We need a small humanoid toy robot that people pose by hand, with light and sound. It's for kids from six up, and for grown-ups who keep one on the desk. Touch its head and the eyes light up and it talks. We only sell online, 200,000 a year, and I know what comes back: limp joints, flat batteries, bits that came off in the parcel. So it ships with its cells in and they can't be drained on arrival. In its box it has to take a 1 m drop onto a hard floor.

It stands on its own feet, no taller than 130 mm, and it can sit on a shelf edge. Head, shoulders, elbows, wrists, hips and ankles all move and stay where you put them, even with a 5 g trinket in the hand. The head should turn right round, as often as a child likes. I want it to feel solid, so at least 100 g, but keep it under 170 g for postage. ASTM F963 applies: a 70 N pull on a hand, a foot or the head mustn't take anything off, and the battery compartment has to meet the rules for whatever cells you pick.

The sound and light electronics from our other toys run on 4.5 V, so stay with that. Parents must be able to buy the cells anywhere and change them with an ordinary screwdriver. It'll sell for about $35, so I need it packed at the factory gate for $9 or less. How it's made and who makes it is up to you.

## Design

**Weight where it helps**

The brief pulls two ways: at least 100 g in a figure under 130 mm, yet it must stand unaided. The weight therefore belongs low down. I make the torso and boots in zinc and the head and limbs in plastic. All in ABS, the torso and boots would weigh about a sixth as much (1.05 against 6.6 g/cm³) and the toy would fall well short of 100 g. A zinc head loses too. It would add some 30 g at the top, and metal would screen the touch sensor.

Upright, the height is 17 (sole to ankle) + 19.3 (to hip) + 36.3 (to neck ball) + 19.9 (to the middle of the head) + 24 = 116.5 mm.

**Everything electrical in the head**

The head must turn without end, so no lead may cross the neck. The torso has little room anyway: between the backs of the shoulder joints only 15.8 mm is free, and neither a 20 mm speaker nor three button cells in a row (16.2 mm) fits across that.

For 4.5 V I need three 1.5 V cells. AAA cells are 44.5 mm long, nearly the whole 47 mm width of the head, and at about 11.5 g each, three would add some 29 g at the top. Three LR44 cells fit easily and are sold everywhere. They are weak, at 9 to 18 ohm for the three, and that settles the speaker. An 8 ohm one would drag the supply to 4.5 × 8/17 = 2.1 V. A 100 ohm one can never draw more than 45 mA.

Button cells bring a strict rule with them. The door has a captive M2 screw in a brass insert: its thread is turned once through a 1.6 mm hole and can't drop back. A slide switch cuts the plus lead, so the cells arrive fresh.

The touch electrode is a copper patch under the 1.3 mm forehead. The board sits behind a smoked polycarbonate visor, with a black film whose two openings shape the eyes. The four leads from the back shell run through a comb to one keyed plug, and the foil has its own.

**Joints that stay put**

A hard ball in a hard seat must fit within hundredths and goes limp as it wears. I press a soft TPE cup against each ball instead, squeezed by a few tenths of a millimetre, which forgives casting and paint. One cup serves neck, shoulders and hips, so five joints share one mould.

What must they hold? A 5 g trinket at the fingertips, 45 mm from the shoulder, needs 0.005 × 9.81 × 45 = 2.2 mN m, and the arm adds about 1. The upper body bent level loads the two hips with about 27 mN m together. I expect the shoulders to slip near 65 and each hip near 70 mN m; both are estimates to test. The ankle is a hinge: a 16.2 mm disc on the leg turns between the boot halves, with an 8 × 2 O-ring squeezed 0.5 mm beside it.

**Getting through the 70 N pull**

*Neck.* An acetal post has a 10 mm ball in the head and a square flange clamped between the torso halves. 70 N across the ball bends the 5 mm stem at the torso's top with 70 × 5.8/12.3 = 33 MPa. Two tongues in the front of the head lie over ledges in the back, so the chin can't spring open.

*Arm.* The pull runs from the hand's screw through a wrist peg, an elbow socket and the upper arm. The peg's blade is weakest at the screw hole: 70/((3.4 − 1.6) × 1.8) = 22 MPa. For the elbow I compare two screwed forearm halves with a snap socket. Screws would add work to every arm and leave a seam and heads in view. A bare snap lets go the way it went in. So two jaws snap over the ball, and the forearm, a one-piece sleeve, is then drawn down over them and cemented. Its throat keeps them shut. I estimate that the ball comes out at about 130 N, and at 98 N with the worst tolerances.

*Shoulder.* The 8 mm ball sits behind a cast throat of about 7.4 mm. That is a shallow hold, but in rigid zinc, and it pries the seam apart with only about 55 N.

*Hip.* To sit, the leg swings 90 degrees forward through a slot in the pelvis. The slot is about 5.7 mm wide at the seam and keeps about 1.1 mm a side under the ball. With a 5 mm stem it would grow to 6.7 mm and leave about 0.6 mm. I keep the stem at 4 mm for now; its weakness in bending stays open.

**Processes and the $9**

At 200,000 a year every shaped piece earns a tool. Torso and boot halves are zinc die castings with walls of about 0.9 mm, split so that each half pulls straight and traps its joints. Head shells, ear panels, forearms, sockets and hands are moulded ABS. Arm links, legs, neck post and wrist pegs are acetal, which slides dry and bends before it breaks. Each leg is moulded round a steel cord: the ball's core pin holds its upper end, and the melt, let in at the front of the knee, presses the lower end against the knee's pin. Cell contacts are stamped from spring steel and the eye films are die-cut.

Cost decides the arms: every arm piece fits left and right, so handed tools are needed only for ears and boots. Paint is limited to the castings and the visor frame. The other colours are in the plastic, where scuffs don't show.

**Assembly and service**

The back of the head takes insert, contacts, switch, speaker, cup and neck post. The front takes lens, frame, foil, films and board. The ear panels slip over the front's bosses and are trapped when four screws close the head. Arms and legs are built up separately. Then the torso front lies face down; cups, legs, arms and head click in, and the back goes on with three screws. The front grips the cups, so nothing jumps out meanwhile. The owner opens only the cell door, where a ribbon lifts the middle cell out. A repairer can open head, torso and boots with a screwdriver; an arm, with its cemented elbow, is replaced whole.

**Check against the brief**

- Height: met, 116.5 mm.
- Mass: to be confirmed on a scale. I count on 130 g with cells, the figure that sellers give for such robots, inside 100 to 170 g. The model's volumes have still to confirm it.
- Standing: to be tested in leaning poses. The heel ends less than 10 mm behind the ankle, so the robot tips backward first.
- Endless head turn: met, no lead or stop in the neck's turn.
- Sitting: the hip swings 90 degrees forward, but the heavy boots hang out in front, so balance on a shelf edge is to be tested. The torso may have to lean back.
- Holding a pose with 5 g: about 3 mN m needed at the shoulder against an estimated 65; to be tested, also after wear. For neck, elbows, wrists and ankles the friction is still to be worked out.
- 70 N along hand, foot and head: to be tested. The sections worked out above carry it, and the 4 mm leg stem sees only 70/12.6 = 6 MPa, but the catches at elbow, shoulder, hip and neck have to be proved.
- 70 N across a foot: missed. With the hip at its sideways stop, the 4 mm stem yields at about 0.41 N m (6.3 mm³ × 65 MPa), which is only about 13 N at the sole. It bends; whether it also comes off has to be tested. This stays open: in so narrow a slot the stem must be steel, at 70 × 31/6.3 = 344 MPa. So that the foot stays on even if the acetal breaks, each leg has a 0.6 mm steel cord moulded in from ball to ankle disc. 70 N load its 0.17 mm² of steel with about 410 MPa, a quarter of what rope wire bears, and the acetal at its crimped sleeves with 70/2.1 = 33 MPa, half the yield stress. The crimps are to be tested, and before release the pelvis must be shown to keep the ball under this pull.
- 70 N across a hand: missed. At the shoulder's stop the 4.6 mm rod yields at 9.6 mm³ × 65 MPa = 0.62 N m, about 22 N at the hand, and an ABS finger near 5 N (1.05 mm³ × 40 MPa over 9 mm). The rod needs a steel core, the fingers a flexible plastic.
- 70 N across the head at its stop: to be worked out, then tested. At the head's middle it makes 70 N × (19.9 + 5.8) mm = 1.8 N m about the torso's top, and the stem yields there at 12.3 mm³ × 65 MPa = 0.8 N m; the torso's rim must take the rest.
- 4.5 V and common cells: met, 3 × 1.5 V. Playing, they may sag to 4.5 × 100/118 = 3.8 V, and tired ones to 3.3 V; please confirm that your electronics run on that.
- Touch, eyes and voice: not shown. The board's chips and LEDs aren't in the model yet.
- Ordinary screwdriver: met with a small cross-head one; its blade has to fit the 3.8 mm well over the door's screw.
- Cell compartment: captive screw and tool access are provided; the abuse tests are still to be run.
- Cells fresh on arrival: met if it is packed switched off, as the switch breaks the circuit.
- 1 m drop in the box: to be tested, with the leg stems as the first suspects. The box, not designed yet, must hold head and boots and keep off the switch.
- $9: not costed; pieces, tools, work and packing must be added up before release. The shared cup, the unhanded arms, the limited paint and the zinc only where weight counts serve it.

design.py (build123d, millimetres) builds the pieces and their assembly, and ends with product, the parts list, where each made piece names the folder of its shop programs. Its other words: bodies: what moves as one, the first standing still; joins: how the copies of a body hold; joints: a tree, each at 0 in the pose drawn; flexible: thin and springy; stops: copies that meet at the end of a range; cables: drawn only; order: each copy with the way it comes from, and how far; show: about six seconds of the product at work; yearly: how many are made in a year; spec: the ratings, loads, sizes and flows of such a product; drives: what moves each axis; tools: tool points with their payload. Part 1 of 3:

FILE: design.py
"""Poseable light-and-sound toy robot: zinc torso and boots, plastic head and limbs, eleven friction joints."""
import math
from functools import cache

from build123d import *


SIDES = LEFT, RIGHT = 1, -1  # the robot's own sides, along x
FRONT, BACK = -1, 1  # along y
DRAFT, DIE_DRAFT, PIN_DRAFT = 1, 2, 0.6  # plastic, zinc, long bosses and pegs
PLAY = 0.1  # a side, on seats and pilots

# Skeleton
HIP_X, LEG, ANKLE_Z = 11.4, 19.3, 17
SHOULDER_X, SHOULDER_Z = 14.9, 20.4  # from the middle of the hips
NECK_Z, NECK_DROP = 36.3, 19.9  # neck ball above the hips, and below the middle of the head
ARM_CORNER, ARM_BEND, ARM_RUN = 6.7, 54, 12.5  # shoulder ball to bend, the bend, bend to elbow ball
CUFF = 11  # elbow ball to wrist

# Pose
TORSO_LEAN = 16
HEAD_POSE = (-23, -6, 0)  # nod, lean, turn
ANKLE_POSE = {LEFT: 14, RIGHT: -2}
BOOT_YAW, BOOT_ROLL = {LEFT: 0, RIGHT: 15}, {LEFT: 0, RIGHT: 6}
SHOULDER_POSE = {LEFT: (9, 26, -103), RIGHT: (-11, 6, -85)}  # droop, sweep back, twist
ELBOW_POSE = {LEFT: (-13, 21, 6), RIGHT: (-17, 5, 8)}  # twist, bend, lean
WRIST_POSE = {LEFT: 144, RIGHT: 135}

# Ranges. A ball turns all round its stem. For each: the tilt, lean and turn that set it straight, then its tilt and lean from there.
BALLS = {
    "neck": ((6, -23, 0), (-20, 20), (-15, 29)),  # until the head lands on the torso
    "left shoulder": ((0, 27, 0), (-30, 30), (-30, 30)),
    "right shoulder": ((-3, 12, 0), (-30, 30), (-30, 30)),
    "left elbow": ((-11, -19, 13), (-13, 13), (-14, 70)),
    "right elbow": ((-7, 6, 6), (-13, 13), (-70, 14)),
    "left hip": ((3, -30, 0), (-10, 10), (-35, 90)),  # the long swing is fore and aft, along the slot
    "right hip": ((-16, 4, -15), (-35, 90), (-10, 10)),
}
ANKLE_RANGE = (-38, 61)  # from upright to the ends of the slot

# Ball joints of neck, shoulders and hips, with one friction cup for all
BALL, BALL_POCKET, ROOT_R = 8, 2.8, 0.8  # shoulders and hips; the fillet of a stem
STEM = 4
NECK_BALL, NECK_POCKET, NECK_STEM = 10, 4, 5  # 70 N across the head bend the stem with 33 MPa
CUP_W, CUP_CORNER, CUP_MOUTH, CUP_BACK = 5.8, 0.8, 2.8, 6.2  # square, 60 Shore A; mouth and back from the ball's centre
CUP_SQUEEZE = 0.6  # the ball gives up 0.1 to 0.25 of it in settling on its seat
CUP_GRIP, BACKSTOP = 0.2, (4.2, 2.6)  # one shell grips the cup so much a side and backs it past the seam, so that cup and ball stay put while it is open
NECK_LIFT = (NECK_BALL - BALL) / 2 + 0.1  # of the cup over the larger ball
NECK_CRADLE_RIB, CRADLE_RIB, DIE_RIB, SKIN_RIB = 1.5, 1.3, 0.8, 1.1  # the last stands behind the polished skin

# Thread-forming screws: diameter, length
HEAD_SCREW, SHELL_SCREW, SMALL_SCREW, HAND_SCREW = (2, 8), (2, 6), (1.7, 5), (1.4, 8)
SCREW_HEADS = {2: (3.8, 1.66), 1.7: (3.2, 1.41), 1.4: (2.7, 1.16)}
PLASTIC_PILOT, ZINC_PILOT = 0.78, 0.9  # of the screw's diameter
BOSS, TOWER, SCREW_WELL, SPIGOT, SCREW_FLOOR = 4.2, 6.4, 4.1, 0.8, 1.2
HEAD_BOSS, BOSS_FLOOR, BOSS_RIB = 4, 1, (2.7, 1.1)  # cored down into the wall; a rib reaches so far out and carries the ear's tab

# Head. A form is: half width, half height, rise of its ends, fullness from the front and from above,
# then for front and back: depth, fullness from the side, lift of the deepest point.
HEAD = (23.5, 24, 0.4, (2.4, 2.2), (27.8, 2.6, -0.7), (22, 2.1, 2.5))
WALL = 1.3
EAR_SEAM = ((17.2, 30), (17.8, 12), (18.1, 2), (17.8, -4), (16.5, -9), (15, -13.4), (15.5, -16.2), (17.6, -18.7), (23, -22))  # x, z
EAR_PROUD, EAR_FIELD, EAR_PLATE = 0.4, 0.7, 1.1
EAR_FIELD_LINE = ((0, 16.9), (-9.8, 15.8), (-15.9, 11.2), (-18.4, 0.4), (-18.3, -8.2), (-14.7, -12.4), (-8, -14.7), (0, -15.4))  # y, z
EAR_PLATE_LINE = ((0, 16.1), (-9.6, 15), (-14.8, 11), (-14, 9.4), (-12.1, 8.2), (-12.1, -2.6), (-15.3, -6.1), (-17.5, -8), (-14.3, -11.6), (-7.9, -13.9), (0, -14.6))
EAR_BACK = 0.7  # the lines again behind the disc, shortened
EAR_DIMPLES = ((-11.7, 11.5), (-9.7, 13))
EAR_NOTCHES, EAR_NOTCH = ((-6, 14.6), (-3, 15)), (3.4, 1.1)  # in the top edge of the plate: y, z, then length and width
EAR_DOTS, EAR_DOT_Y, EAR_DOT_TOP, EAR_DOT_PITCH = 6, -14.8, 6.5, 1.6
EAR_DISC_AT = (-2, 2.5)
EAR_DISC = ((0, 26.8), (2.4, 26.7), (2.6, 26.3), (3.4, 26.3), (3.6, 26.6), (5.9, 26.1), (6.3, 25.5), (7.7, 24.7), (8.6, 21.6))  # radius, x
EAR_HOLLOW = ((0, 25), (5.2, 24.7), (6.6, 23.6), (7.4, 20))
EAR_CATCH = (1.8, 6, 25)  # block on the front of the disc: width, height, x
EAR_TAB, EAR_TAB_T, EAR_TAB_LOW = 6.2, 1.6, -15.7  # the lower tab is waisted to pass the shell's edge
EAR_LAND = {FRONT: (1.9, 16.5, 15.4, -8), BACK: (1.3, 11.2, 15.4, -5)}  # thickness, half axes of its opening, lower end
VISOR_HALF, VISOR_TOP, VISOR_BOTTOM, VISOR_CORNER = 15.7, 15.9, -2.9, 3.2
VISOR_BOW = (0.9, 1.5)  # of the top and the bottom edge
FRAME_W, FRAME_PROUD, FRAME_SEAT = 2.2, 0.4, 0.7
LENS_FACE, LENS_SEAT, LEDGE_T = 0.2, 1.8, 1.2  # below the skin
VISOR_PEGS = ((0, -24.6, -1.8), (14.6, -16.6, 2.5), (6.5, -17.4, 14.65))  # x, y of the pad under the head, z; each side
VISOR_PEG, VISOR_PAD, STAKE_HEAD = 1.4, 3.5, (2.6, 0.65)
EYE_OPENING, EYE_OPENING_Z = (22, 12), 6.6
CHIN_AT, CHIN_PAD, CHIN_TILT = (7.4, -17.5, -21.1), (3.9, 2.1), (42, 13)  # middle, half axes, slope and roll
CHIN_HOLLOW, CHIN_HOLLOW_AT, CHIN_HOLLOW_SLOPE = 4, (7.5, -16, -19.6), 22  # keeps the pad from sinking
HEAD_SCREWS = ((14.3, -9, 9), (11.5, -11.5, -14.6))  # x, y of the ear's tab, z; each side. Long towers keep the bosses behind the face short
NECK_NOD, NECK_LEAN = {FRONT: 15, BACK: 34}, 18  # swing of the post in its slot
NECK_LEDGE, NECK_LEDGE_H = -1, 5  # top of the ledges beside the ball, from its centre, and their height
NECK_HOOK_L, NECK_HOOK_H, NECK_HOOK_LEAD = 1.8, 2.4, 0.4  # two tongues of the front shell lie on the ledges of the back shell
LIP, LIP_HALF = 1.2, 9

# Inside the head
CELL_D, CELL_H, CELLS = 11.6, 5.4, 3  # IEC LR44, 5.0 to 5.4 high
BAY_Y, BAY_Z, BAY_WALL, BAY_END = 12.6, -4.5, 1.2, 0.3  # the ends stop the cells before a tongue is overbent
BAY_FRONT = 4.8
RIBBON_W, RIBBON_T, RIBBON_LAP, RIBBON_TAIL = 6, 0.1, 4.5, 140  # its glued end, and the degrees that its tail lies over the cells
CONTACT_T, CONTACT_W, CONTACT_LOW, CONTACT_HIGH, CONTACT_GAP = 0.2, 6, -8.2, 4.6, 1.3
TONGUE_W, TONGUE_BEND, TONGUE_SLIT, TONGUE_TAIL = 2.4, 1.2, 0.5, 2.3
TONGUE_ANGLE, TONGUE_FREE, TONGUE_KNEE = 10.6, 11, 36  # as it bears on the tallest cells, how much further it is bent to press the lowest too, and the knee that bears on their axis
BARB, BARB_Y, BARB_L = 0.4, -4.8, 1.4  # on both edges; they bite the walls of the channel
TAG_W, TAG_L, TAG_HOLE, CONTACT_CORNER = 2.8, 4.4, 1.5, 0.8
BAY_HALF = CELLS * CELL_H / 2 + CONTACT_GAP + CONTACT_T
DOOR_T, DOOR_LAP, DOOR_CORNER, DOOR_SCREW_Z, DOOR_FLOOR, DOOR_BOSS, DOOR_SWING = 1.3, 1.3, 3.5, -14.6, 10.7, 5.6, 0.8
DOOR_SCREW, DOOR_THREAD, DOOR_WAIST, DOOR_HEAD = (2, 6), 2.5, 1.4, (3.5, 1.3)  # captive, as EN IEC 62115 and ASTM F963 ask over button cells
DOOR_HOLE, DOOR_WELL = 1.6, 3.8  # the thread is turned through this hole once and can't drop back
DOOR_SCREW_Y = DOOR_FLOOR + DOOR_SCREW[1] - DOOR_THREAD
INSERT_D, INSERT_L, INSERT_ROOM = 3, 3, 1  # heat-set insert M2
HOOK_W, HOOK_L, HOOK_Y, HOOK_T = 5, 1.2, 19.4, 1.2
SPEAKER_Y, SPEAKER_Z = 5.2, 8.6
GRILLE_SLOTS, GRILLE_PITCH, GRILLE_Z = (14, 14, 12, 8), 2.6, 6.4
SWITCH_AT = (14.2, 11, -2)
LUG_W, LUG_T, LUG_LAP, LUG_HEAD = 3.4, 1.2, 1.3, 1  # a lug at each end of the switch is staked over its back
BOARD, BOARD_Y, BOARD_Z, BOARD_CORNER, BOARD_HOLE = (23, 22, 1), -11, 3, 2, 2
POST_X, POST_Z, POST_D, POST_CORE = 6.5, -1.2, 3.4, 7  # the posts stand on the ledge that the visor hides, and are cored from both ends
MASK, MASK_Y, MASK_Z, MASK_CORNER, MASK_HOLE = (23, 21, 0.5), -15.5, 4, 2, 3.7
EYE_X, EYE_Z, EYE, DIFFUSER_T = 5.5, 7.2, (6, 7), 0.25
LEAD_SOCKET, FOIL_SOCKET = (4, (0, -8.8)), (2, (-8.3, 6.65))  # ways, and the middle of the pins on the back of the board
WIRE_D, COMB_PITCH, COMB_TOOTH, COMB_Y, COMB_Z = 0.8, 2.3, (1.2, 2), 1.4, -5.5  # the comb keeps four leads in the middle, off seam and towers
FOIL, FOIL_TAB, FOIL_CORNER, FOIL_TILT, FOIL_LEVEL, FOIL_SHIFT = (12, 9, 0.4), (2.4, 2.5), 1, 14, 22.9, -5.3

# Bought units
SPEAKER_D, SPEAKER_H, SPEAKER_RIM, SPEAKER_RIM_H = 20, 4, 1.6, 0.5
SPEAKER_TRAY, SPEAKER_FLOOR, SPEAKER_CUP, SPEAKER_VENT = 2, 14.6, 10, 1.6
SWITCH_L, SWITCH_W, SWITCH_H, SWITCH_PITCH, SWITCH_PIN_L = 8.5, 3.7, 3.5, 2.5, 3.2
SWITCH_LEVER, SWITCH_LEVER_X, SWITCH_LEVER_Y, SWITCH_TRAVEL = 3, 2, 1.5, 2
PLUG_PITCH, PLUG_ENDS, PLUG_OFFSET, PLUG_SOCKET, PLUG_MATED = 1.25, 3, 0.45, (3.2, 4.2), 5.7  # Molex PicoBlade 53047 and 51021

# Torso, from the middle of the hips
CHEST = (16.6, 16.7, 5.4, (2.2, 2), (14, 2.8, 2.2), (13, 2.3, 1))
CHEST_Z, CHEST_TOP, ZINC_WALL = 14.3, 30.5, 0.9  # flat top and wall
BELLY_STEP, BREAST_R, BREAST_LOW = 0.4, 34, 11.4
PELVIS, PELVIS_Z = (13.5, 6.2, 0.6, (3.5, 2.4), (9.8, 2.3, 1.2), (8.5, 2.2, 0)), 1.5
LOBES = ((12.4, 1, 6.8), (10.6, -0.3, 5.7))  # x, z, radius: outside the hip's slot, and the lip inside it
COLLAR_D, COLLAR_X, SHOULDER_SWING = 11.2, 18.1, 30
SHIELD = (((6.3, 33), (4.9, 24), (3, 18.8)), ((4.7, 32.4), (3.7, 24.6), (2.3, 20.2)))  # x, z of the two plates
SHIELD_STEP, SHIELD_BEVEL = 0.5, 0.4
VENT, VENT_BARS = ((3.7, 32), (1.6, 21.2)), (29.2, 28.2, 27, 25.7, 24.3, 22.8)
CHEST_STUD = ((12, 23.7), ((6, 0.6), (2, 1.1)))  # x, z, then radius and height of each dome
BELLY_STUD = ((9.3, 9), ((5, 1), (3.2, 1.7), (1.6, 2.3)))
TORSO_SCREWS = ((8.2, 26), (-8.2, 26), (0, 3))
HIP_PITCH, HIP_LEAN, HIP_CUP_TILT = {FRONT: 92, BACK: 35}, 10, 25  # swing of the leg in its slot
FLANGE, FLANGE_Z, FLANGE_R = (7, 7, 2), 26.9, 0.4
NECK_GRIP = 0.08  # stem and flange are so much larger than their seat, which the torso's screws draw shut

# Arms
ROD, ARM_BEND_R, RING_D, RING_L, RING_AT = 4.6, 6, 6.6, 3.5, 4
ELBOW_BALL, ELBOW_NECK, ELBOW_CATCH = 6.4, 3.6, 0.75
JAW_W, JAW_T, JAW_R, JAW_TIP, JAW_HEAD, JAW_LOCK = 4.8, 1, 4.25, -2.9, 0.6, -1.1  # two spring jaws; the forearm's throat locks them from JAW_LOCK to the tip
JAW_LEAD = 0.65  # length of the lead-in before the lips
SOCKET_Z, SOCKET_PILLAR, SOCKET_FLAT = 7.3, (3.9, 1.8, 1.9), 5.4  # the jaws' root; half length, half waist and tip of the cup's guide; the flat that clocks it
FOREARM_ROOM = 5.6  # short of home, the jaws have this radius to spring in
NOTCH_W, NOTCH_ANGLE = 4.9, 68  # the round-ended notch in which the rod bends
FOREARM = ((4.1, -6), (5.9, -2), (7.35, 3), (7.3, 7), (7, CUFF))  # radius, z from the elbow ball
FOREARM_MOUTH, FOREARM_SLANT, FOREARM_TIP_R = 6.8, ((1.2, -6), (7.5, 0.6)), 2.5
BAND_PROUD, BAND_L, BAND_END, BAND_RIVET = 0.25, 4.8, 1.6, (0.2, -0.2)  # plate round the back of the elbow; x, z of its rivets
PANEL, PANEL_RIBS = (6, 7, 0.7), 3  # width, length, proud
SOCKET_BORE, PEG_LEDGE = 5.4, 6.2
PAD_D, PAD_MOUTH, PAD_SQUEEZE = 5, 2.3, 0.2  # elbow cup, squeezed so much by the ball and again by the wrist peg
HAND_D, HAND_IN, HAND_L = 12, 1.4, 5.8  # length inside the cuff
HAND_SCREW_Y, HAND_SCREW_Z = -3.9, 2.7
PEG_D, PEG_HEAD, PEG_FLOAT = 3.9, (5.1, 1.2), 0.3
BLADE_W, BLADE_T, BLADE_END = 3.4, 1.8, 4.45  # the peg's flat end inside the hand
FINGER_SPREAD, FINGER_D, FINGER_RIB = 62, 2.6, 0.8
FINGER = ((4.4, 5.6), (5.7, 11.2), (5, 15.7))  # radius, z of root, knuckle and tip
THUMB = ((4.7, 5.6), (6.3, 11.2), (5.5, 15.7))
HAND_STUD_ANGLE = 52

# Legs
DISC_R, DISC_W, DISC_BAND = 8.1, 6.6, (2.4, 0.2)  # width and height of the band round its middle
DISC_RIM, DISC_WEB, DISC_HUB, PIVOT_D, THRUST_D = 1.5, 2, 4, 5, 7.6
KNEE_D, KNEE_TOP = 5.8, 11.5
KNEE_CORE, KNEE_CORE_Z = 1.6, 9.4  # from behind, on the axis about which the leg bends sideways
CORD_D, CORD_SLEEVE, CORD_ENDS = 0.6, (1.8, 2.8), (-12.3, 1.1)  # steel cord in the leg; diameter and length of the sleeve on each end; its ends from the ball's centre
RING_BORE, RING_CORD, RING_SQUEEZE, RING_SEAT = 8, 2, 0.5, 1.6  # O-ring 8 x 2 on a round rib of that width: 48 N at radius 5

# Boot, from the ankle. A cushion is: corners (y, z, radius, roll of the next edge), half width at the sole, its taper, fullness.
SOLE, SOLE_HALF = -ANKLE_Z, 5
SHIN = (((-5.5, SOLE + 0.2, 0.8, 0.3), (-13.9, -3.4, 0.8, 2.4), (-9.5, 5.2, 1.5, 2), (9.2, 1.4, 1.2, 4.4), (9.2, SOLE + 0.2, 1.5, 1.2)), 10.1, 0.09, 3.2)
INSTEP = (((-22.5, SOLE + 0.4, 1, 0.3), (-22.5, -6.4, 1, 4), (-17.6, -5.7, 6, 4), (-11, -1.6, 1, 0.3), (-1, -1.6, 1, 0.3), (-1, SOLE + 0.4, 1, 1.2)), 9.7, 0.09, 3)
TOE = (((-25, SOLE, 1.5, 4.4), (-26, -9.4, 5, 4.4), (-22.2, -5.4, 3, 4.2), (-19.6, -5.3, 0.5, 0.3), (-12, SOLE, 0.6, 1.2)), 10.05, 0.09, 2.8)
TOE_PLATES = ((6.6, -20.2, SOLE + 1, 0.3), (5.2, -20.9, -11.4, 0.6), (4.3, -21.2, -10.8, 0.8))  # half width, back edge, lower edge, proud
TOE_RIBS, TOE_RIB = (-13.3, -14.6), (4, 0.6, 0.5)  # z, then half width, height and proud
WELT = (((-13.5, SOLE + 0.3, 0.3, 0.3), (-13.5, SOLE + 2.6, 0.3, 0.3), (-4, SOLE + 2.6, 0.3, 0.3), (-4, SOLE + 0.3, 0.3, 1.1)), 9.95, 0.09, 3.4)  # strip under the instep
SHIN_SEAM, SEAM_GROOVE = ((0.2, -7.2), (-0.2, -0.4), (-7.4, 2.4)), (0.6, 0.25)  # y, z from heel to shin, then width and depth
HEEL = (((4.5, SOLE, 0.6, 0.3), (0.5, -11.5, 2, 0.3), (0.5, -7.5, 0.6, 0.3), (9.6, -7.5, 0.8, 4.4), (9.6, SOLE, 1.5, 1.2)), 10.5, 0.09, 3.2)
TOE_ROOM = (((-24.1, SOLE + 1.25, 1, 3.8), (-25.1, -9.6, 4, 3.9), (-21.7, -6.8, 3, 3.7), (-17.2, -6.6, 6, 3.6), (-10.5, -2.8, 1, 2), (-3, -2.8, 1, 0.3), (-3, SOLE + 1.25, 1, 0.8)), 8.8, 0.09, 3)
SHIN_ROOM = (((-4.6, SOLE + 1.15, 0.6, 0.3), (-12.8, -3.3, 0.8, 2), (-8.9, 4.2, 1, 1.7), (8.3, 0.6, 1.2, 4), (8.35, SOLE + 1.15, 1, 0.8)), 9.2, 0.09, 3.2)
CHEEK_R, CHEEK_X, CHEEK_FLAT = 8, 7.3, 5.2
SLOT_HALF, SLOT_R = DISC_W / 2 + 0.15, DISC_R + 0.25
GRILLE_AT, GRILLE_SLOPE, GRILLE_CROWN = (-11.6, 1), 27, 32
GRILLE_FRAME, GRILLE_FIELD = (7.6, 6.4, 0.5), (6.5, 4, 0.8)  # half width, height, proud
GRILLE_BARS, GRILLE_BAR_PITCH, GRILLE_BAR, PLATE_BEVEL = 4, 1.55, 0.3, 0.25
EMBLEM_AT, EMBLEM_R = (-1.9, -3.8), 4.3
SIDE_PANEL = ((-13.2, -7.4), (-15.8, -9.4), (-12.4, -14), (-9.6, -12.6))
TOE_SCREW = (-13.2, -11.4)
BOOT_SCREWS = ((DISC_HUB / 2 + SCREW_FLOOR, 0, 0), (SPIGOT + SCREW_FLOOR, *TOE_SCREW))  # under their heads


def tan(angle):
    return math.tan(math.radians(angle))


def sin(angle):
    return math.sin(math.radians(angle))


def cos(angle):
    return math.cos(math.radians(angle))


def superellipse(angle, full):
    """The point at that angle on a unit curve between a circle (full = 2) and a square."""
    reach = (abs(cos(angle)) ** full + abs(sin(angle)) ** full) ** (-1 / full)
    return reach * cos(angle), reach * sin(angle)


@cache
def bulb(form, grow=0, z=0):
    """A rounded body lofted from side to side, larger all round by grow, with its middle at height z."""
    wide, high, rise, (full, plan), front, back = form
    sections = []
    for step in range(-7, 8):
        size, along = superellipse(11 * step, full)
        points = []
        for angle in range(-45, 315, 15):
            deep, side, lift = front if 90 <= angle <= 270 else back
            out, up = superellipse(angle, side)
            y = out * (deep + grow) * (1 - abs(along) ** plan) ** (1 / plan)
            points.append((along * (wide + grow), y, z + rise * along**2 + size * (up * (high + grow) + lift * abs(out) ** 3)))
        sections.append(Wire([Edge.make_spline(points, periodic=True, parameters=list(range(len(points) + 1)))]))
    return Solid.make_loft(sections)


@cache
def layer(form, outer, inner, z=0):
    """What lies between two offsets of a bulb."""
    return bulb(form, outer, z) - bulb(form, inner, z)


@cache
def cushion(form, grow=0, wider=0):
    """Half of a padded slab, lofted from just behind the seam plane x = 0 to its flat side."""
    corners, width, taper, full = form
    sections = []
    for angle in range(-8, 83, 9):
        keep, out = superellipse(angle, full)
        lines = []
        for (y, z, _, roll), (y1, z1, *_) in zip(corners, corners[1:] + corners[:1]):
            inward = Vector(z1 - z, y - y1).normalized()
            lines.append((inward, inward.dot(Vector(y, z)) - grow + roll * (1 - keep) + out * width * tan(DRAFT)))
        points = []
        for (a, p), (b, q) in zip(lines[-1:] + lines[:-1], lines):
            y, z = (p * b.Y - q * a.Y) / a.cross(b).Z, (q * a.X - p * b.X) / a.cross(b).Z
            points.append(Vector(out * (width + wider - taper * (z - SOLE)), y, z))
        edges, ends = [], []
        for before, at, after, corner in zip(points[-1:] + points[:-1], points, points[1:] + points[:1], corners):
            a, b = (before - at).normalized(), (after - at).normalized()
            half = a.get_angle(b) / 2
            run = min((corner[2] + grow) / tan(half), 0.45 * (before - at).length, 0.45 * (after - at).length)
            ends.append((at + a * run, at + (a + b).normalized() * (run * (1 - sin(half)) / cos(half)), at + b * run))
        for arc, following in zip(ends, ends[1:] + ends[:1]):
            edges += [Edge.make_three_point_arc(*arc), Edge.make_line(arc[2], following[0])]
        sections.append(Wire(edges))
    return Solid.make_loft(sections)


def cone(at, way, d, length, draft=DRAFT):
    """A round boss or pin, d across at the point and opening along the way."""
    return Solid.make_cone(d / 2, d / 2 + length * tan(draft), length, Plane(at, z_dir=way))


def rib(x, z, wide, high, tip, root, draft=DRAFT):
    """A drafted block along y: wide by high at y = tip, and thicker at y = root."""
    more, length = abs(root - tip) * tan(draft), abs(root - tip)
    wedge = Solid.make_wedge(wide, length, high, -more, -more, wide + more, high + more).translate((-wide / 2, 0, -high / 2))
    return (wedge if root > tip else wedge.rotate(Axis.X, 180)).translate((x, tip, z))


def prism(outline, start, end, draft=0):
    """An outline in x and z, carried along y from start to end; it shrinks by the draft on the way."""
    with BuildPart() as solid:
        with BuildSketch(Plane.XZ.offset(-start)):
            add(outline)
        extrude(amount=abs(end - start), dir=(0, math.copysign(1, end - start), 0), taper=draft)
    return solid.part


def turned(profile, axis=Axis.Z):
    """A body of revolution about z from a closed line of (radius, z)."""
    with BuildPart() as solid:
        with BuildSketch(Plane.XZ):
            Polygon(*profile, align=None)
        revolve(axis=axis)
    return solid.part


def half_space(side):
    return rib(0, 0, 120, 120, 0, side * 60)


def swing_slot(side, pitch, lean, ball, stem):
    """Room for a stem that hangs from a ball at the origin and swings toward that side and sideways."""
    reach, r = 9, stem / 2 + PLAY
    with BuildPart() as slot:
        with BuildSketch(Plane.YZ):
            Polygon((-side, 0), (side * r * cos(pitch), r * sin(pitch)), (side * (r * cos(pitch) + reach * sin(pitch)), r * sin(pitch) - reach * cos(pitch)), (side * reach, -reach), (-side, -reach), align=None)
        extrude(amount=reach, both=True)
        with BuildSketch(Plane.XZ):
            wide = r / cos(lean) + 0.41 * ball * tan(lean)
            with Locations((0, r + 0.1 - reach)):
                RectangleRounded(2 * wide + 0.3, 2 * reach, wide - 0.2)
        extrude(amount=reach, dir=(0, side, 0), taper=DRAFT, mode=Mode.INTERSECT)
    return slot.part


def cradle(side, wide, thick, draft, lift=0):
    """Ribs that carry a friction cup above a ball at the origin, in a pocket of that width."""
    back = CUP_BACK + lift
    with BuildPart() as ribs:
        add(rib(0, back + thick / 2, wide + 2 * thick - 0.2, thick, 0, side * 28, draft / 2))
        for x in (-wide / 2 - thick / 2 + 0.1, 0, wide / 2 + thick / 2 - 0.1):
            add(rib(x, back / 2 - 0.5, thick, back + 1.8, 0, side * 28, draft / 2))
    return ribs.part


def cup_pocket(side, wide):
    low = CUP_MOUTH - 2 * PLAY
    return rib(0, (low + CUP_BACK) / 2, wide, CUP_BACK - low, side * CUP_W / 2, -side * CUP_W)


def ball_seat(ball):
    with BuildPart() as seat:
        Sphere(ball / 2 + PLAY, rotation=(0, 0, 45))
    return seat.part


def ball_stud(ball, line, radii):
    """A ball at the origin on a turned stem. line: (radius, z) from the end of the stem downward; radii: of its corners."""
    r = line[0][0]
    root = (r, -math.sqrt((ball / 2) ** 2 - r**2))
    with BuildPart() as stem:
        with BuildSketch(Plane.XZ) as section:
            with BuildLine():
                ThreePointArc((0, ball / 2), (ball / 2, 0), root)
                Polyline(root, *line, (0, line[-1][1]), (0, ball / 2))
            make_face()
            for corner, radius in zip((root, *line), (ROOT_R, *radii)):
                fillet(section.vertices().sort_by_distance(corner)[0], radius)
        revolve(axis=Axis.Z)
    return stem.part.rotate(Axis.Z, 45)


GRIPPED, COVERED = CUP_W - 2 * CUP_GRIP, CUP_W + 2 * PLAY  # widths of a cup's pocket in the shell that holds it and in the other


# ---------------------------------------------------------------- head

HEAD_SCREW_PLACES = [(side * x, y + EAR_TAB_T / 2 + SPIGOT, z) for side in SIDES for x, y, z in HEAD_SCREWS]  # the tops of the bosses
VISOR_PEG_PLACES = sorted({(side * x, y, z) for side in SIDES for x, y, z in VISOR_PEGS})
FOIL_PLANE = Rot(FOIL_TILT, 0, 0) * Pos(0, FOIL_SHIFT, FOIL_LEVEL)


@cache
def ear_side(side, gap=0):
    """All that lies beyond the seam between shells and ear panel; it leans by the draft."""
    with BuildPart() as beyond:
        with BuildSketch(Plane.XZ):
            with BuildLine():
                seam = [(side * (x + gap), z) for x, z in EAR_SEAM]
                Spline(*seam)
                Polyline(seam[-1], (side * 60, -40), (side * 60, 30), seam[0])
            make_face()
        extrude(amount=50, dir=(side * tan(DRAFT), 1, 0), both=True)
    return beyond.part


def visor_outline(inset):
    half, top, bottom = VISOR_HALF - inset, VISOR_TOP - inset, VISOR_BOTTOM + inset
    drop, rise = (bow * (half / VISOR_HALF) ** 2 for bow in VISOR_BOW)
    with BuildSketch() as outline:
        with BuildLine():
            ThreePointArc((-half, top - drop), (0, top), (half, top - drop))
            Line((half, top - drop), (half, bottom + rise))
            ThreePointArc((half, bottom + rise), (0, bottom), (-half, bottom + rise))
            Line((-half, bottom + rise), (-half, top - drop))
        make_face()
        fillet(outline.vertices(), VISOR_CORNER - 0.9 * inset)
    return outline.sketch


def visor_prism(inset):
    return prism(visor_outline(inset), -10, -32)


def visor_seat(inset):
    """The same with draft, opening to the front."""
    with BuildPart() as seat:
        for depth in (13, 32):
            with BuildSketch(Plane.XZ.offset(depth)):
                add(visor_outline(inset - (depth - 15) * tan(0.7)))
        loft()
    return seat.part


def chin_pad(side):
    x, y, z = CHIN_AT
    at = Pos(side * x, y, z) * Rot(0, -side * CHIN_TILT[1], 0)
    with BuildPart() as pad:
        for back, grow in ((-4, -0.1), (14, 0.1)):
            with BuildSketch(Plane(at * Pos(0, back, 0) * Rot(90, 0, 0))):
                Ellipse(CHIN_PAD[0] + grow, CHIN_PAD[1] + grow)
        loft()
        face = Plane(at * Rot(-CHIN_TILT[0], 0, 0))
        split(bisect_by=face)
        fillet(pad.faces().filter_by(face)[0].edges(), 0.4)
    return pad.part


def chin_hollow(side, grow=0):
    x, y, z = CHIN_HOLLOW_AT
    at = Pos(side * x, y - grow, z) * Rot(0, -side * CHIN_TILT[1], 0)
    with BuildPart() as hollow:
        add(at * cone((0, -2, 0), (0, 1, 0), CHIN_HOLLOW + 2 * grow, 20, PIN_DRAFT))
        split(bisect_by=Plane(at * Rot(-90 + CHIN_HOLLOW_SLOPE, 0, 0)))
    return hollow.part


def neck_seat():
    """In the front shell: two pairs of ribs, beside and before the ball, so low that their roots stay under the chin."""
    with BuildPart() as seat:
        for side in SIDES:
            add(rib(side * (NECK_BALL / 2 - 0.2), NECK_LEDGE - NECK_LEDGE_H / 2 - NECK_DROP, CRADLE_RIB, NECK_LEDGE_H, 0, -20, PIN_DRAFT))
            add(rib(side * (NECK_POCKET / 2 + 0.3), -NECK_DROP - 2.5, SKIN_RIB, 6, -3, -22, PIN_DRAFT))
    return seat.part


def neck_hooks():
    """A rib on each side of the ball ends in a tongue over the back shell's ledge, so that the chin can't spring away when the head is pulled."""
    x, under = NECK_BALL / 2 + 2 * PLAY + SKIN_RIB / 2, NECK_LEDGE + PLAY - NECK_DROP
    high, land = NECK_HOOK_H + NECK_LEDGE_H, NECK_HOOK_L - NECK_HOOK_LEAD
    with BuildPart() as hooks:
        for side in SIDES:
            add(rib(side * x, under + NECK_HOOK_H - high / 2, SKIN_RIB, high, NECK_HOOK_L, -22, PIN_DRAFT))
        with BuildSketch(Plane.YZ):  # room for the ledge, with its lead-in
            Polygon((0, under), (0, under - high), (NECK_HOOK_L + NECK_HOOK_LEAD, under - high), (NECK_HOOK_L + NECK_HOOK_LEAD, under + 2 * NECK_HOOK_LEAD),
                    (land, under + land * tan(DRAFT)), align=None)
        extrude(amount=NECK_BALL, both=True, mode=Mode.SUBTRACT)
        add(bulb(HEAD, -WALL / 2) + [chin_hollow(side, 2 * PLAY) for side in SIDES], mode=Mode.INTERSECT)
    return hooks.part


def neck_cradle():
    """In the back shell: the ball's seat and the whole pocket of the cup, which reaches past the seam."""
    top, low = CUP_BACK + NECK_LIFT + NECK_CRADLE_RIB, CUP_MOUTH + NECK_LIFT + 0.6
    with BuildPart() as ribs:
        with Locations((0, 0, -NECK_DROP)):
            add(cradle(BACK, GRIPPED, NECK_CRADLE_RIB, DRAFT, NECK_LIFT))
            add(rib(0, (top + low) / 2 - 0.1, GRIPPED + 2 * NECK_CRADLE_RIB - 0.4, top - low, -BACKSTOP[1], 0.5, PIN_DRAFT))
            add(rib(0, NECK_LEDGE - NECK_LEDGE_H / 2, NECK_BALL + 2.4, NECK_LEDGE_H, 0, 20))
    return ribs.part


def neck_room(side):
    with BuildPart() as room:
        with Locations((0, 0, -NECK_DROP)):
            add(ball_seat(NECK_BALL))
            add(swing_slot(side, NECK_NOD[side], NECK_LEAN, NECK_BALL, NECK_STEM))
            if side == BACK:
                add(Pos(0, 0, NECK_LIFT) * cup_pocket(side, GRIPPED))
    return room.part


def ear_lands(half):
    """They blunt a shell's edges beside the ear panels, above the lower screws."""
    thick, deep, high, low = EAR_LAND[half]
    with BuildPart() as lands:
        for side in SIDES:
            add(ear_side(side, -thick))
        with BuildSketch(Plane.YZ):
            Ellipse(deep, high)
        extrude(amount=70, both=True, mode=Mode.SUBTRACT)
        add(rib(0, low - 20, 140, 40, half * 55, -half * 55, DRAFT / 2), mode=Mode.SUBTRACT)
    return lands.part


def head_front_fittings():
    """Bosses, posts and ribs inside the front shell."""
    with BuildPart() as fittings:
        add(neck_seat())
        for x, y, z in HEAD_SCREW_PLACES:  # each boss is the pilot of an ear's tab and of a tower
            boss = cone((x, y, z), (0, -1, 0), HEAD_BOSS, 16).solid()
            add(boss.chamfer(0.3, None, [boss.edges().filter_by(GeomType.CIRCLE).sort_by(Axis.Y)[-1]]))
            add(rib(x + math.copysign(BOSS_RIB[0] / 2, x), z, *BOSS_RIB, y - SPIGOT - EAR_TAB_T, -26, PIN_DRAFT))
        for side in SIDES:
            add(cone((side * POST_X, BOARD_Y - BOARD[2], POST_Z), (0, -1, 0), POST_D, 16, PIN_DRAFT))
            add(rib(side * POST_X, POST_Z, POST_D + 3, 1.2, MASK_Y - MASK[2], -28))  # shoulder for the eye mask
        for at in VISOR_PEG_PLACES:
            add(cone(at, (0, -1, 0), VISOR_PAD, 7))
        add(ear_lands(FRONT))
        add(visor_seat(-LEDGE_T) - bulb(HEAD, -LENS_SEAT - LEDGE_T))  # ledge behind the lens
        add(bulb(HEAD, -WALL / 2), mode=Mode.INTERSECT)
    return fittings.part


def head_lip():
    """Two tongues that locate the back shell at the crown."""
    with BuildPart() as lip:
        for side in SIDES:
            add(rib(side * LIP_HALF, HEAD[1] - 3, SKIN_RIB, 2.8, LIP, -14, PIN_DRAFT))
        add(half_space(BACK).translate((0, -0.2, 0)) - bulb(HEAD, -WALL - PLAY), mode=Mode.SUBTRACT)
        add(bulb(HEAD, -WALL / 2), mode=Mode.INTERSECT)
    return lip.part


def visor_rebate():
    return visor_seat(-PLAY) - bulb(HEAD, -LENS_SEAT)


def eye_opening():
    with BuildSketch() as opening:
        with Locations((0, EYE_OPENING_Z)):
            RectangleRounded(*EYE_OPENING, 3)
    return prism(opening.sketch, -15, -30, DRAFT)


def post_core(side, grow=0):
    """Hollows the foot of a board post, from under the lens."""
    return cone((side * POST_X, BOARD_Y - BOARD[2] - POST_CORE - BOSS_FLOOR + grow, POST_Z), (0, -1, 0), POST_D - 2 + 2 * grow, 8)


def make_head_front():
    with BuildPart() as shell:
        add(bulb(HEAD))
        for side in SIDES:
            add(chin_pad(side))
        add(bulb(HEAD, -WALL), mode=Mode.SUBTRACT)
        add(head_front_fittings())
        for side in SIDES:
            add(chin_hollow(side), mode=Mode.SUBTRACT)
        add(half_space(BACK), mode=Mode.SUBTRACT)
        add(head_lip())
        add(neck_hooks())
        for cut in (ear_side(LEFT), ear_side(RIGHT), visor_rebate(), eye_opening(), neck_room(FRONT)):
            add(cut, mode=Mode.SUBTRACT)
        for x, y, z in HEAD_SCREW_PLACES:
            floor = BOSS_FLOOR + (LENS_SEAT if z > VISOR_BOTTOM else 0)
            add(pilot((x, y, z), (0, -1, 0), HEAD_SCREW, 13) & bulb(HEAD, -floor), mode=Mode.SUBTRACT)
        for side in SIDES:
            add(pilot((side * POST_X, BOARD_Y - BOARD[2], POST_Z), (0, -1, 0), SMALL_SCREW, POST_CORE), mode=Mode.SUBTRACT)
            add(post_core(side), mode=Mode.SUBTRACT)
        for x, y, z in VISOR_PEG_PLACES:
            add(Solid.make_cylinder(VISOR_PEG / 2 + PLAY, 8, Plane((x, y + 0.5, z), z_dir=(0, -1, 0))), mode=Mode.SUBTRACT)
    return shell.part


def pilot(at, way, screw, depth=None, size=PLASTIC_PILOT):
    """The cored hole of a thread-forming screw, with its lead-in."""
    r, depth = size * screw[0] / 2, depth or screw[1]
    return Plane(at, z_dir=way).location * turned(((0, -0.5), (r + 0.25, -0.5), (r + 0.25, 0), (r + 0.02, 0.4), (r + 0.02 - (depth - 0.4) * tan(PIN_DRAFT), depth), (0, depth)))


def screw_well(at, way, screw, floor, well=SCREW_WELL, deep=20):
    """The recess of a screw's head, open along the way, and the clearance hole through its floor."""
    r = screw[0] / 2 + PLAY
    return Plane(at, z_dir=way).location * turned(((0, -floor - 0.5), (r, -floor - 0.5), (r, 0), (well / 2, 0), (well / 2 + deep * tan(DRAFT), deep), (0, deep)))


def bay(grow):
    """The trough of the cells, open to the back."""
    r, half = CELL_D / 2 + 0.2 + grow, CELLS * CELL_H / 2 + BAY_END + grow
    with BuildPart() as trough:
        with BuildSketch(Plane.YZ):
            with BuildLine():
                side = [(BAY_Y - r * sin(DRAFT), BAY_Z + s * r * cos(DRAFT)) for s in (1, -1)]
                mouth = [(y + 14, z + s * 14 * tan(DRAFT)) for (y, z), s in zip(side, (1, -1))]
                ThreePointArc(side[0], (BAY_Y - r, BAY_Z), side[1])
                Polyline(side[1], mouth[1], mouth[0], side[0])
            make_face()
        extrude(amount=half + 2, both=True)
        add(rib(0, BAY_Z, 2 * half, 20, BAY_Y - r - 0.5, 30), mode=Mode.INTERSECT)
        for side in SIDES:  # channels of the contacts
            add(rib(side * (BAY_HALF - 1), BAY_Z, 2 + 2 * grow, CONTACT_W + 2 * grow, BAY_Y + CONTACT_LOW - grow, 26))
    return trough.part


def door_outline(grow):
    """The door, or grown to its recess, which is longer below so that the door can swing."""
    drop = DOOR_SWING if grow else 0
    with BuildSketch() as outline:
        with Locations((0, BAY_Z - drop / 2)):
            RectangleRounded(2 * (BAY_HALF + DOOR_LAP + grow), CELL_D + 0.4 + drop + 2 * (DOOR_LAP + grow), DOOR_CORNER + grow)
        with Locations((0, DOOR_SCREW_Z + 2)):
            SlotCenterToCenter(4, DOOR_BOSS - 0.3 + 2 * grow, rotation=90)
    return outline.sketch


def door_boss(grow):
    """The door's screw lug, down to its flat seat."""
    with BuildSketch() as outline:
        with Locations((0, DOOR_SCREW_Z - DOOR_SWING * (grow > 0))):
            if grow:
                SlotCenterToCenter(2 * DOOR_SWING, DOOR_BOSS + 2 * grow, rotation=90)
            else:
                Circle(DOOR_BOSS / 2)
    return prism(outline.sketch, DOOR_FLOOR - max(grow - PLAY, 0), 22, -DRAFT)


DOOR_TOP = BAY_Z + CELL_D / 2 + 0.2 + DOOR_LAP


def hook_notch():
    return rib(0, DOOR_TOP - 1.5, HOOK_W + 0.6, 3.2, HOOK_Y - HOOK_T - 0.8, 26)


def hook_pocket():
    return rib(0, DOOR_TOP + 0.9, HOOK_W + 0.6, HOOK_L + 0.6, HOOK_Y + PLAY, 10)


def switch_well(grow=0):
    x, y, z = SWITCH_AT
    return rib(x, z, 4 + 2 * grow, 7.4 + 2 * grow, y + SWITCH_H + BAY_WALL - grow, 24, DIE_DRAFT)


def head_back_fittings():
    """Cell bay, speaker seat, switch seat, neck cradle, comb and screw towers inside the back shell."""
    x, y, z = SWITCH_AT
    with BuildPart() as fittings:
        add(cone((0, SPEAKER_Y - 2, SPEAKER_Z), (0, 1, 0), SPEAKER_D + 2 * (WALL + PLAY), 20))
        add(cone((0, 24, SPEAKER_Z), (0, -1, 0), SPEAKER_D - 2.6, 22), mode=Mode.SUBTRACT)
        add(ear_lands(BACK) - half_space(FRONT))
        add(neck_cradle())
        add(bay(BAY_WALL))
        add(rib(0, BAY_Z, 2 * BAY_HALF - 2, CONTACT_W + 2, BAY_FRONT, 10))
        for k in range(-2, 3):
            add(rib(k * COMB_PITCH, COMB_Z, *COMB_TOOTH, COMB_Y, BAY_FRONT + 0.5, DRAFT / 2))
        add(prism(door_outline(BAY_WALL), 8, 26) - bulb(HEAD, -DOOR_T - BAY_WALL))  # ledge under the door
        add(door_boss(BAY_WALL))
        add(rib(0, DOOR_SCREW_Z, 2 * INSERT_D, 2 * INSERT_D - 0.4, DOOR_FLOOR - INSERT_L - INSERT_ROOM - 1, DOOR_FLOOR))  # boss of the insert
        add(rib(x - 0.15, z, SWITCH_W + 3, SWITCH_L + 3, y + 1, 24))
        for sx, sy, sz in HEAD_SCREW_PLACES:
            add(cone((sx, sy - SPIGOT, sz), (0, 1, 0), TOWER, 34))
        sx, _, sz = HEAD_SCREWS[1]
        for side in SIDES:  # webs tie the lower towers to the cradle and to the bay
            add(rib(side * (sx + CUP_W / 2) / 2, sz, sx - CUP_W / 2 - 1, BAY_WALL, 0.5, 24, PIN_DRAFT))
            add(rib(side * (BAY_HALF + 0.4), sz + TOWER / 2 + 1, BAY_WALL, 5, BAY_FRONT - 1, 24, PIN_DRAFT))
        add(bulb(HEAD, -WALL / 2), mode=Mode.INTERSECT)
    return fittings.part


def head_back_recesses():
    """What is sunk into the back shell from outside."""
    recesses = [bay(0), prism(door_outline(PLAY), 8, 26) - bulb(HEAD, -DOOR_T), door_boss(PLAY), hook_notch(), switch_well()]
    recesses.append(cone((0, DOOR_FLOOR + 0.1, DOOR_SCREW_Z), (0, -1, 0), INSERT_D, INSERT_L + INSERT_ROOM, -PIN_DRAFT))
    return recesses + [screw_well((x, y + SCREW_FLOOR, z), (0, 1, 0), HEAD_SCREW, SCREW_FLOOR, deep=30) for x, y, z in HEAD_SCREW_PLACES]


def switch_lugs(staked):
    """Upright as moulded; staked, their ends lie over the back of the switch."""
    x, y, z = SWITCH_AT
    with BuildPart() as lugs:
        for end in (1, -1):
            middle = z + end * (SWITCH_L / 2 + 1.5 * PLAY + LUG_T / 2)
            with Locations((x, y + 1.5, middle)):
                Box(LUG_W, 1.5 + LUG_HEAD * (1 if staked else 1 + LUG_LAP / LUG_T), LUG_T, align=(Align.CENTER, Align.MAX, Align.CENTER))
            if staked:
                with Locations((x, y, middle - end * LUG_LAP / 2)):
                    Box(LUG_W, LUG_HEAD, LUG_T + LUG_LAP, align=(Align.CENTER, Align.MAX, Align.CENTER))
    return lugs.part


def make_head_back(staked=True):
    x, y, z = SWITCH_AT
    r = HEAD_BOSS / 2 + PLAY / 2
    with BuildPart() as shell:
        add(layer(HEAD, 0, -WALL))
        add(half_space(FRONT), mode=Mode.SUBTRACT)
        add(head_back_fittings())
        for cut in (*head_back_recesses(), hook_pocket(), ear_side(LEFT), ear_side(RIGHT), neck_room(BACK)):
            add(cut, mode=Mode.SUBTRACT)
        for at in HEAD_SCREW_PLACES:  # sockets for the bosses
            add(Plane(at, z_dir=(0, -1, 0)).location * turned(((0, 0), (r, 0), (r, SPIGOT - 0.3), (r + 0.5, SPIGOT + 0.2), (0, SPIGOT + 0.2))), mode=Mode.SUBTRACT)
        add(cone((0, SPEAKER_Y, SPEAKER_Z), (0, -1, 0), SPEAKER_D + 2 * PLAY, 2.5), mode=Mode.SUBTRACT)
        add(rib(x, z, SWITCH_W + 2 * PLAY, SWITCH_L + 2 * PLAY, y + SWITCH_H, y), mode=Mode.SUBTRACT)
        add(rib(x, z, SWITCH_LEVER_Y + 1, SWITCH_LEVER_X + SWITCH_TRAVEL + 1, y + SWITCH_H + 1.5, y), mode=Mode.SUBTRACT)
        for side in SIDES:  # slots of the solder tags
            add(rib(side * (BAY_HALF - CONTACT_GAP / 2 + PLAY / 2), BAY_Z, CONTACT_GAP, TAG_W + 0.3, BAY_Y + CONTACT_LOW + 0.5, 2), mode=Mode.SUBTRACT)
        add(switch_lugs(staked))
        with BuildSketch(Plane.XZ.offset(-12)):  # sound slots
            for row, length in enumerate(GRILLE_SLOTS):
                with Locations((0, GRILLE_Z + row * GRILLE_PITCH)):
                    SlotOverall(length, 1.3)
        extrude(amount=-12, mode=Mode.SUBTRACT)
    return shell.part


def ear_prism(line):
    """A line in y and z, closed behind the disc and carried out along x."""
    with BuildPart() as solid:
        with BuildSketch(Plane.YZ.offset(10)) as outline:
            Polygon(*line[1:-1], *[(-y * EAR_BACK, z) for y, z in line[::-1]], align=None)
            fillet(outline.vertices(), 1.2)
        extrude(amount=20)
    return solid.part


def about_ear(profile):
    return Pos(0, *EAR_DISC_AT) * Rot(0, 90, 0) * turned((*profile, (0, profile[-1][1])))


def ear_hollow(grow=0):
    return about_ear([(r + grow * (r > 0), x + grow) for r, x in EAR_HOLLOW])


def ear_eye(x, y, z):
    return cone((x, y - 1, z), (0, 1, 0), HEAD_BOSS + 1.5 * PLAY, 2.2, DRAFT / 2)


def ear_blade(x, y, z, wide=EAR_TAB):
    """The slab of a tab, drafted along x."""
    return Pos(x - EAR_TAB / 2 - 1, y, z) * Rot(0, 0, -90) * rib(0, 0, EAR_TAB_T - 0.1, wide, 0, 18, 0.6)


def ear_tab_outline(x, z):
    r = EAR_TAB / 2 - PLAY
    with BuildSketch() as outline:
        with Locations((x, z)):
            Circle(r)
        with Locations((x, z + r)):
            Rectangle(4.6, min(2 * r, z + r - EAR_TAB_LOW), align=(Align.MIN, Align.MAX))
    return outline.sketch


def ear_tabs():
    """Two eyes that slip over the bosses of the front shell, where the towers of the back shell trap them."""
    with BuildPart() as tabs:
        for x, y, z in HEAD_SCREWS:
            add(prism(ear_tab_outline(x, z), y - 2, y + 2) & ear_blade(x, y, z))
            add(ear_eye(x, y, z), mode=Mode.SUBTRACT)
    return tabs.part


@cache
def make_ear_left():
    y, z = EAR_DISC_AT
    with BuildPart() as ear:
        add(bulb(HEAD, EAR_PROUD))
        add(ear_side(LEFT, PLAY / 2), mode=Mode.INTERSECT)
        add(layer(HEAD, EAR_FIELD, -0.3) & ear_prism(EAR_FIELD_LINE))
        add(layer(HEAD, EAR_PLATE, -0.5) & ear_prism(EAR_PLATE_LINE))
        for dy, dz in EAR_DIMPLES:
            add(cone((15, dy, dz), (1, 0, 0), 1.1, 10) - bulb(HEAD, EAR_PLATE - 0.3), mode=Mode.SUBTRACT)
        with BuildSketch(Plane.YZ.offset(15)):
            with Locations(EAR_NOTCHES):
                SlotOverall(*EAR_NOTCH, rotation=100)
        add(extrude(amount=10, mode=Mode.PRIVATE) - bulb(HEAD, EAR_PLATE - 0.3), mode=Mode.SUBTRACT)
        for k in range(EAR_DOTS):
            add(cone((15, EAR_DOT_Y, EAR_DOT_TOP - k * EAR_DOT_PITCH), (1, 0, 0), 0.5, 10) - bulb(HEAD, EAR_FIELD - 0.2), mode=Mode.SUBTRACT)
        add(about_ear(EAR_DISC))
        with BuildSketch(Plane.YZ.offset(EAR_CATCH[2])):
            with Locations((y - EAR_DISC[-2][0] + 0.4, z + 2)):
                RectangleRounded(*EAR_CATCH[:2], 0.4, rotation=-14)
        extrude(amount=-3.4, taper=-4)
        add(bulb(HEAD, EAR_PROUD - WALL) - [ear_blade(*at) for at in HEAD_SCREWS], mode=Mode.SUBTRACT)
        add(ear_hollow() - [ear_blade(*at) for at in HEAD_SCREWS], mode=Mode.SUBTRACT)
        add(ear_tabs())
    return ear.part


def make_ear_right():
    with BuildPart() as ear:
        add(make_ear_left().mirror(Plane.YZ))
    return ear.part


def make_visor_frame(staked=True):
    """Its pegs pass the lens and the ledge of the head, and are heat-staked inside."""
    with BuildPart() as frame:
        add(layer(HEAD, FRAME_PROUD, -FRAME_SEAT))
        add(visor_prism(0), mode=Mode.INTERSECT)
        add(visor_prism(FRAME_W), mode=Mode.SUBTRACT)
        faces = frame.faces().filter_by(lambda face: len(face.inner_wires()) == 1)
        fillet(faces.sort_by(lambda face: face.bounding_box().min.Y)[0].edges(), 0.4)
        d, high = STAKE_HEAD if staked else (VISOR_PEG, STAKE_HEAD[1] * (STAKE_HEAD[0] / VISOR_PEG) ** 2)
        for at in VISOR_PEG_PLACES:
            add(cone(at, (0, -1, 0), VISOR_PEG, 9, PIN_DRAFT) & bulb(HEAD, -FRAME_SEAT / 2))
            add(cone(at, (0, 1, 0), d, high, -PIN_DRAFT))
    return frame.part

def make_visor_lens():
    with BuildPart() as lens:
        add(layer(HEAD, -LENS_FACE, -LENS_SEAT))
        add(visor_prism(PLAY), mode=Mode.INTERSECT)
        add(visor_prism(-1) - visor_prism(FRAME_W + PLAY) - bulb(HEAD, -FRAME_SEAT), mode=Mode.SUBTRACT)  # flange under the frame
        with BuildSketch(Plane.XZ.offset(12)):  # notches for the frame's pegs
            for x, _, z in VISOR_PEG_PLACES:
                out = (math.copysign(1, x), 0) if abs(x) > VISOR_HALF - FRAME_W else (0, math.copysign(1, z - EYE_OPENING_Z))
                SlotCenterPoint((x + out[0], z + out[1]), (x, z), VISOR_PEG + 2 * PLAY)
        extrude(amount=18, mode=Mode.SUBTRACT)
    return lens.part


TONGUE_SPAN = CONTACT_T + 2 * TONGUE_BEND  # between the centres of its two bends, across the strip
TONGUE_RISE = (CONTACT_GAP - TONGUE_SPAN * (1 - cos(TONGUE_ANGLE))) / sin(TONGUE_ANGLE)
TONGUE_ROOT = -TONGUE_RISE * cos(TONGUE_ANGLE) - TONGUE_SPAN * sin(TONGUE_ANGLE)  # puts the knee on the axis of the cells
TONGUE_L = math.radians(TONGUE_ANGLE + TONGUE_KNEE) * TONGUE_SPAN / 2 + TONGUE_RISE + TONGUE_TAIL


def make_cell_contact():
    """Flat on z = 0 with its tag along -y; the tongue rises to a knee at y = 0, and its tail leads the cell in."""
    r, t = TONGUE_BEND, CONTACT_T
    with BuildPart() as contact:
        with BuildSketch() as blank:
            with Locations((0, CONTACT_LOW)):
                Rectangle(CONTACT_W - 2 * PLAY, CONTACT_HIGH - CONTACT_LOW, align=(Align.CENTER, Align.MIN))
                fillet(blank.vertices(), CONTACT_CORNER)
                Rectangle(TAG_W, TAG_L, align=(Align.CENTER, Align.MAX))
            for side in SIDES:
                edge = side * (CONTACT_W / 2 - PLAY)
                Polygon(*[(edge, BARB_Y - BARB_L), (edge + side * BARB, BARB_Y), (edge, BARB_Y)][::side], align=None)
            with Locations((0, CONTACT_LOW - TAG_L + TAG_W / 2)):
                Circle(TAG_HOLE / 2, mode=Mode.SUBTRACT)
            with Locations((0, TONGUE_ROOT)):
                Rectangle(TONGUE_W + 2 * TONGUE_SLIT, TONGUE_L + TONGUE_SLIT, align=(Align.CENTER, Align.MIN), mode=Mode.SUBTRACT)
        extrude(amount=t)
        at = Pos(0, TONGUE_ROOT, 0)
        for centre, angle, length in ((t + r, TONGUE_ANGLE, TONGUE_RISE), (-r, -TONGUE_KNEE, TONGUE_TAIL)):
            with BuildSketch(Plane(at * Rot(90, 0, 0))):
                Rectangle(TONGUE_W, t, align=(Align.CENTER, Align.MIN))
            revolve(axis=Axis((at * Pos(0, 0, centre)).position, (math.copysign(1, angle), 0, 0)), revolution_arc=abs(angle))
            at *= Pos(0, 0, centre) * Rot(angle, 0, 0) * Pos(0, length, -centre)
            with Locations(at):
                Box(TONGUE_W, length, t, align=(Align.CENTER, Align.MAX, Align.MIN))
    return contact.part


def foil_outline():
    with BuildSketch() as outline:
        RectangleRounded(*FOIL[:2], FOIL_CORNER)
        with Locations((0, FOIL[1] / 2)):
            Rectangle(*FOIL_TAB, align=(Align.CENTER, Align.MIN))
    return outline.sketch


def make_touch_foil():
    """Crowned to the inside of the forehead. Its lead is soldered to the tab before it is stuck in."""
    inside = FOIL_PLANE.inverse() * bulb(HEAD, -WALL)
    with BuildPart() as foil:
        with BuildSketch():
            add(foil_outline())
        extrude(amount=3, both=True)
        add(inside, mode=Mode.INTERSECT)
        add(inside.translate((0, 0, -FOIL[2])), mode=Mode.SUBTRACT)
    return foil.part


def make_eye_mask():
    with BuildPart() as mask:
        with BuildSketch():
            RectangleRounded(*MASK[:2], MASK_CORNER)
            with Locations([(side * EYE_X, EYE_Z - MASK_Z) for side in SIDES]):
                SlotOverall(EYE[1], EYE[0], rotation=90, mode=Mode.SUBTRACT)
            with Locations([(side * POST_X, POST_Z - MASK_Z) for side in SIDES]):
                Circle(MASK_HOLE / 2, mode=Mode.SUBTRACT)
        extrude(amount=MASK[2])
    return mask.part


def make_eye_diffuser():
    with BuildPart() as diffuser:
        with BuildSketch():
            RectangleRounded(*MASK[:2], MASK_CORNER)
            with Locations([(side * POST_X, POST_Z - MASK_Z) for side in SIDES]):
                Circle(MASK_HOLE / 2, mode=Mode.SUBTRACT)
        extrude(amount=DIFFUSER_T)
    return diffuser.part


def make_board():
    with BuildPart() as board:
        with BuildSketch():
            RectangleRounded(*BOARD[:2], BOARD_CORNER)
            with Locations([(side * POST_X, POST_Z - BOARD_Z) for side in SIDES]):
                Circle(BOARD_HOLE / 2, mode=Mode.SUBTRACT)
        extrude(amount=BOARD[2])
    return board.part


def make_cell_door():
    with BuildPart() as door:
        add(prism(door_outline(0), 8, 26))
        add(bulb(HEAD, -DOOR_T), mode=Mode.SUBTRACT)
        add(door_boss(0))
        add(rib(0, BAY_Z, CELLS * CELL_H - 2, 1, BAY_Y + CELL_D / 2 + 2 * PLAY, 24))  # keeps the cells down
        add(rib(0, DOOR_TOP, HOOK_W, 2.6, HOOK_Y - HOOK_T, 24) & prism(door_outline(0), 8, 26))  # root of the hook
        add(bulb(HEAD), mode=Mode.INTERSECT)
        with Locations((0, HOOK_Y - HOOK_T / 2, DOOR_TOP + HOOK_L / 2 - 0.3)):
            Box(HOOK_W, HOOK_T, HOOK_L + 0.6)
        r, low = DOOR_SCREW[0] / 2 + 1.5 * PLAY, DOOR_FLOOR - DOOR_SCREW_Y  # the undone thread lies in the pocket under the floor
        bore = ((0, low - 1), (r + 0.05, low - 1), (r, low + DOOR_THREAD), (DOOR_HOLE / 2, low + DOOR_THREAD), (DOOR_HOLE / 2, 0), (DOOR_WELL / 2, 0), (DOOR_WELL / 2 + 0.15, 8), (0, 8))
        add(Plane((0, DOOR_SCREW_Y, DOOR_SCREW_Z), z_dir=(0, 1, 0)).location * turned(bore), mode=Mode.SUBTRACT)
    return door.part


# ---------------------------------------------------------------- torso

def socket_places():
    """Each ball seat of the torso, with its friction cup along +z."""
    shoulders = [Pos(side * SHOULDER_X, 0, SHOULDER_Z) * Rot(0, -side * 90, 0) for side in SIDES]
    return shoulders + [Pos(side * HIP_X, 0, 0) * Rot(0, -side * HIP_CUP_TILT, 0) for side in SIDES]


def chest(grow=0):
    return bulb(CHEST, grow, CHEST_Z)


def symmetric(half):
    with BuildSketch() as outline:
        Polygon(*half[::-1], *[(-x, z) for x, z in half], align=None)
        fillet(outline.vertices(), 0.6)
    return outline.sketch


def collar(side, grow=0):
    with BuildPart() as ring:
        with BuildSketch(Plane.XY) as section:
            x, r = COLLAR_X + grow, COLLAR_D / 2 + grow
            Polygon((12, 0), (x + 0.25, 0), (x + 0.25, 2), (x - 0.1, r), (12, r + 0.9), align=None)
            fillet(section.vertices().sort_by_distance((x, r))[0], 1)
        revolve(axis=Axis.X)
    return Pos(0, 0, SHOULDER_Z) * Rot(45, 0, 90 - side * 90) * ring.part


def lobes(hand, side, grow=0):
    """The round end of the pelvis that holds a hip ball."""
    return [Pos(hand * x, 0, z) * Rot(0, -hand * 45, side * -90) * Solid.make_sphere(r + grow) for x, z, r in LOBES]


def stud(body, form, hand):
    """Domes stacked on the body's front."""
    (x, z), domes = form
    foot, normal = body.find_intersection_points(Axis((hand * x, -30, z), (0, 1, 0)))[0]
    way = (normal + Vector(0, -0.5, 0)).normalized()  # leans forward so that the die lets go
    return [Solid.make_sphere(r, Plane(foot + way * (high - r), z_dir=way), angle1=20) for r, high in domes]


def torso_top(side):
    return Plane((0, 0, CHEST_TOP), z_dir=(0, side * tan(DIE_DRAFT), 1))


def shield_plate(outline, proud):
    with BuildPart() as plate:
        add(chest(proud))
        add(prism(symmetric(outline), 1, -18), mode=Mode.INTERSECT)
        split(bisect_by=Plane.XY.offset(CHEST_TOP + 0.1), keep=Keep.BOTTOM)
        face = plate.faces().filter_by(GeomType.BSPLINE).sort_by(SortBy.AREA)[-1]
        chamfer(face.edges().filter_by(lambda edge: edge.center().Z < CHEST_TOP), SHIELD_BEVEL)
    return plate.part


def torso_skin(side):
    with BuildPart() as skin:
        add(chest(-BELLY_STEP if side == FRONT else 0))
        if side == FRONT:
            add(chest() & cone((0, -20, BREAST_LOW + BREAST_R), (0, 1, 0), 2 * BREAST_R - 0.4, 24))  # breastplate
            for level, plate in enumerate(SHIELD, 1):
                add(shield_plate(plate, level * SHIELD_STEP))
            vent = prism(symmetric(VENT), -3, -18) - chest(SHIELD_STEP + 0.1)
            add(vent, mode=Mode.SUBTRACT)
            for z in VENT_BARS:
                add(prism(symmetric(VENT), -3, -18) & rib(0, z, 10, 0.45, -18, 0, DRAFT / 2) & chest(2 * SHIELD_STEP - 0.1))
            for hand in SIDES:
                add(stud(chest(), CHEST_STUD, hand))
                add(stud(chest(-BELLY_STEP), BELLY_STUD, hand))
        add(bulb(PELVIS, 0, PELVIS_Z))
        for hand in SIDES:
            add(collar(hand))
            for lobe in lobes(hand, side):
                add(lobe)
        split(bisect_by=torso_top(side), keep=Keep.BOTTOM)
    return skin.part
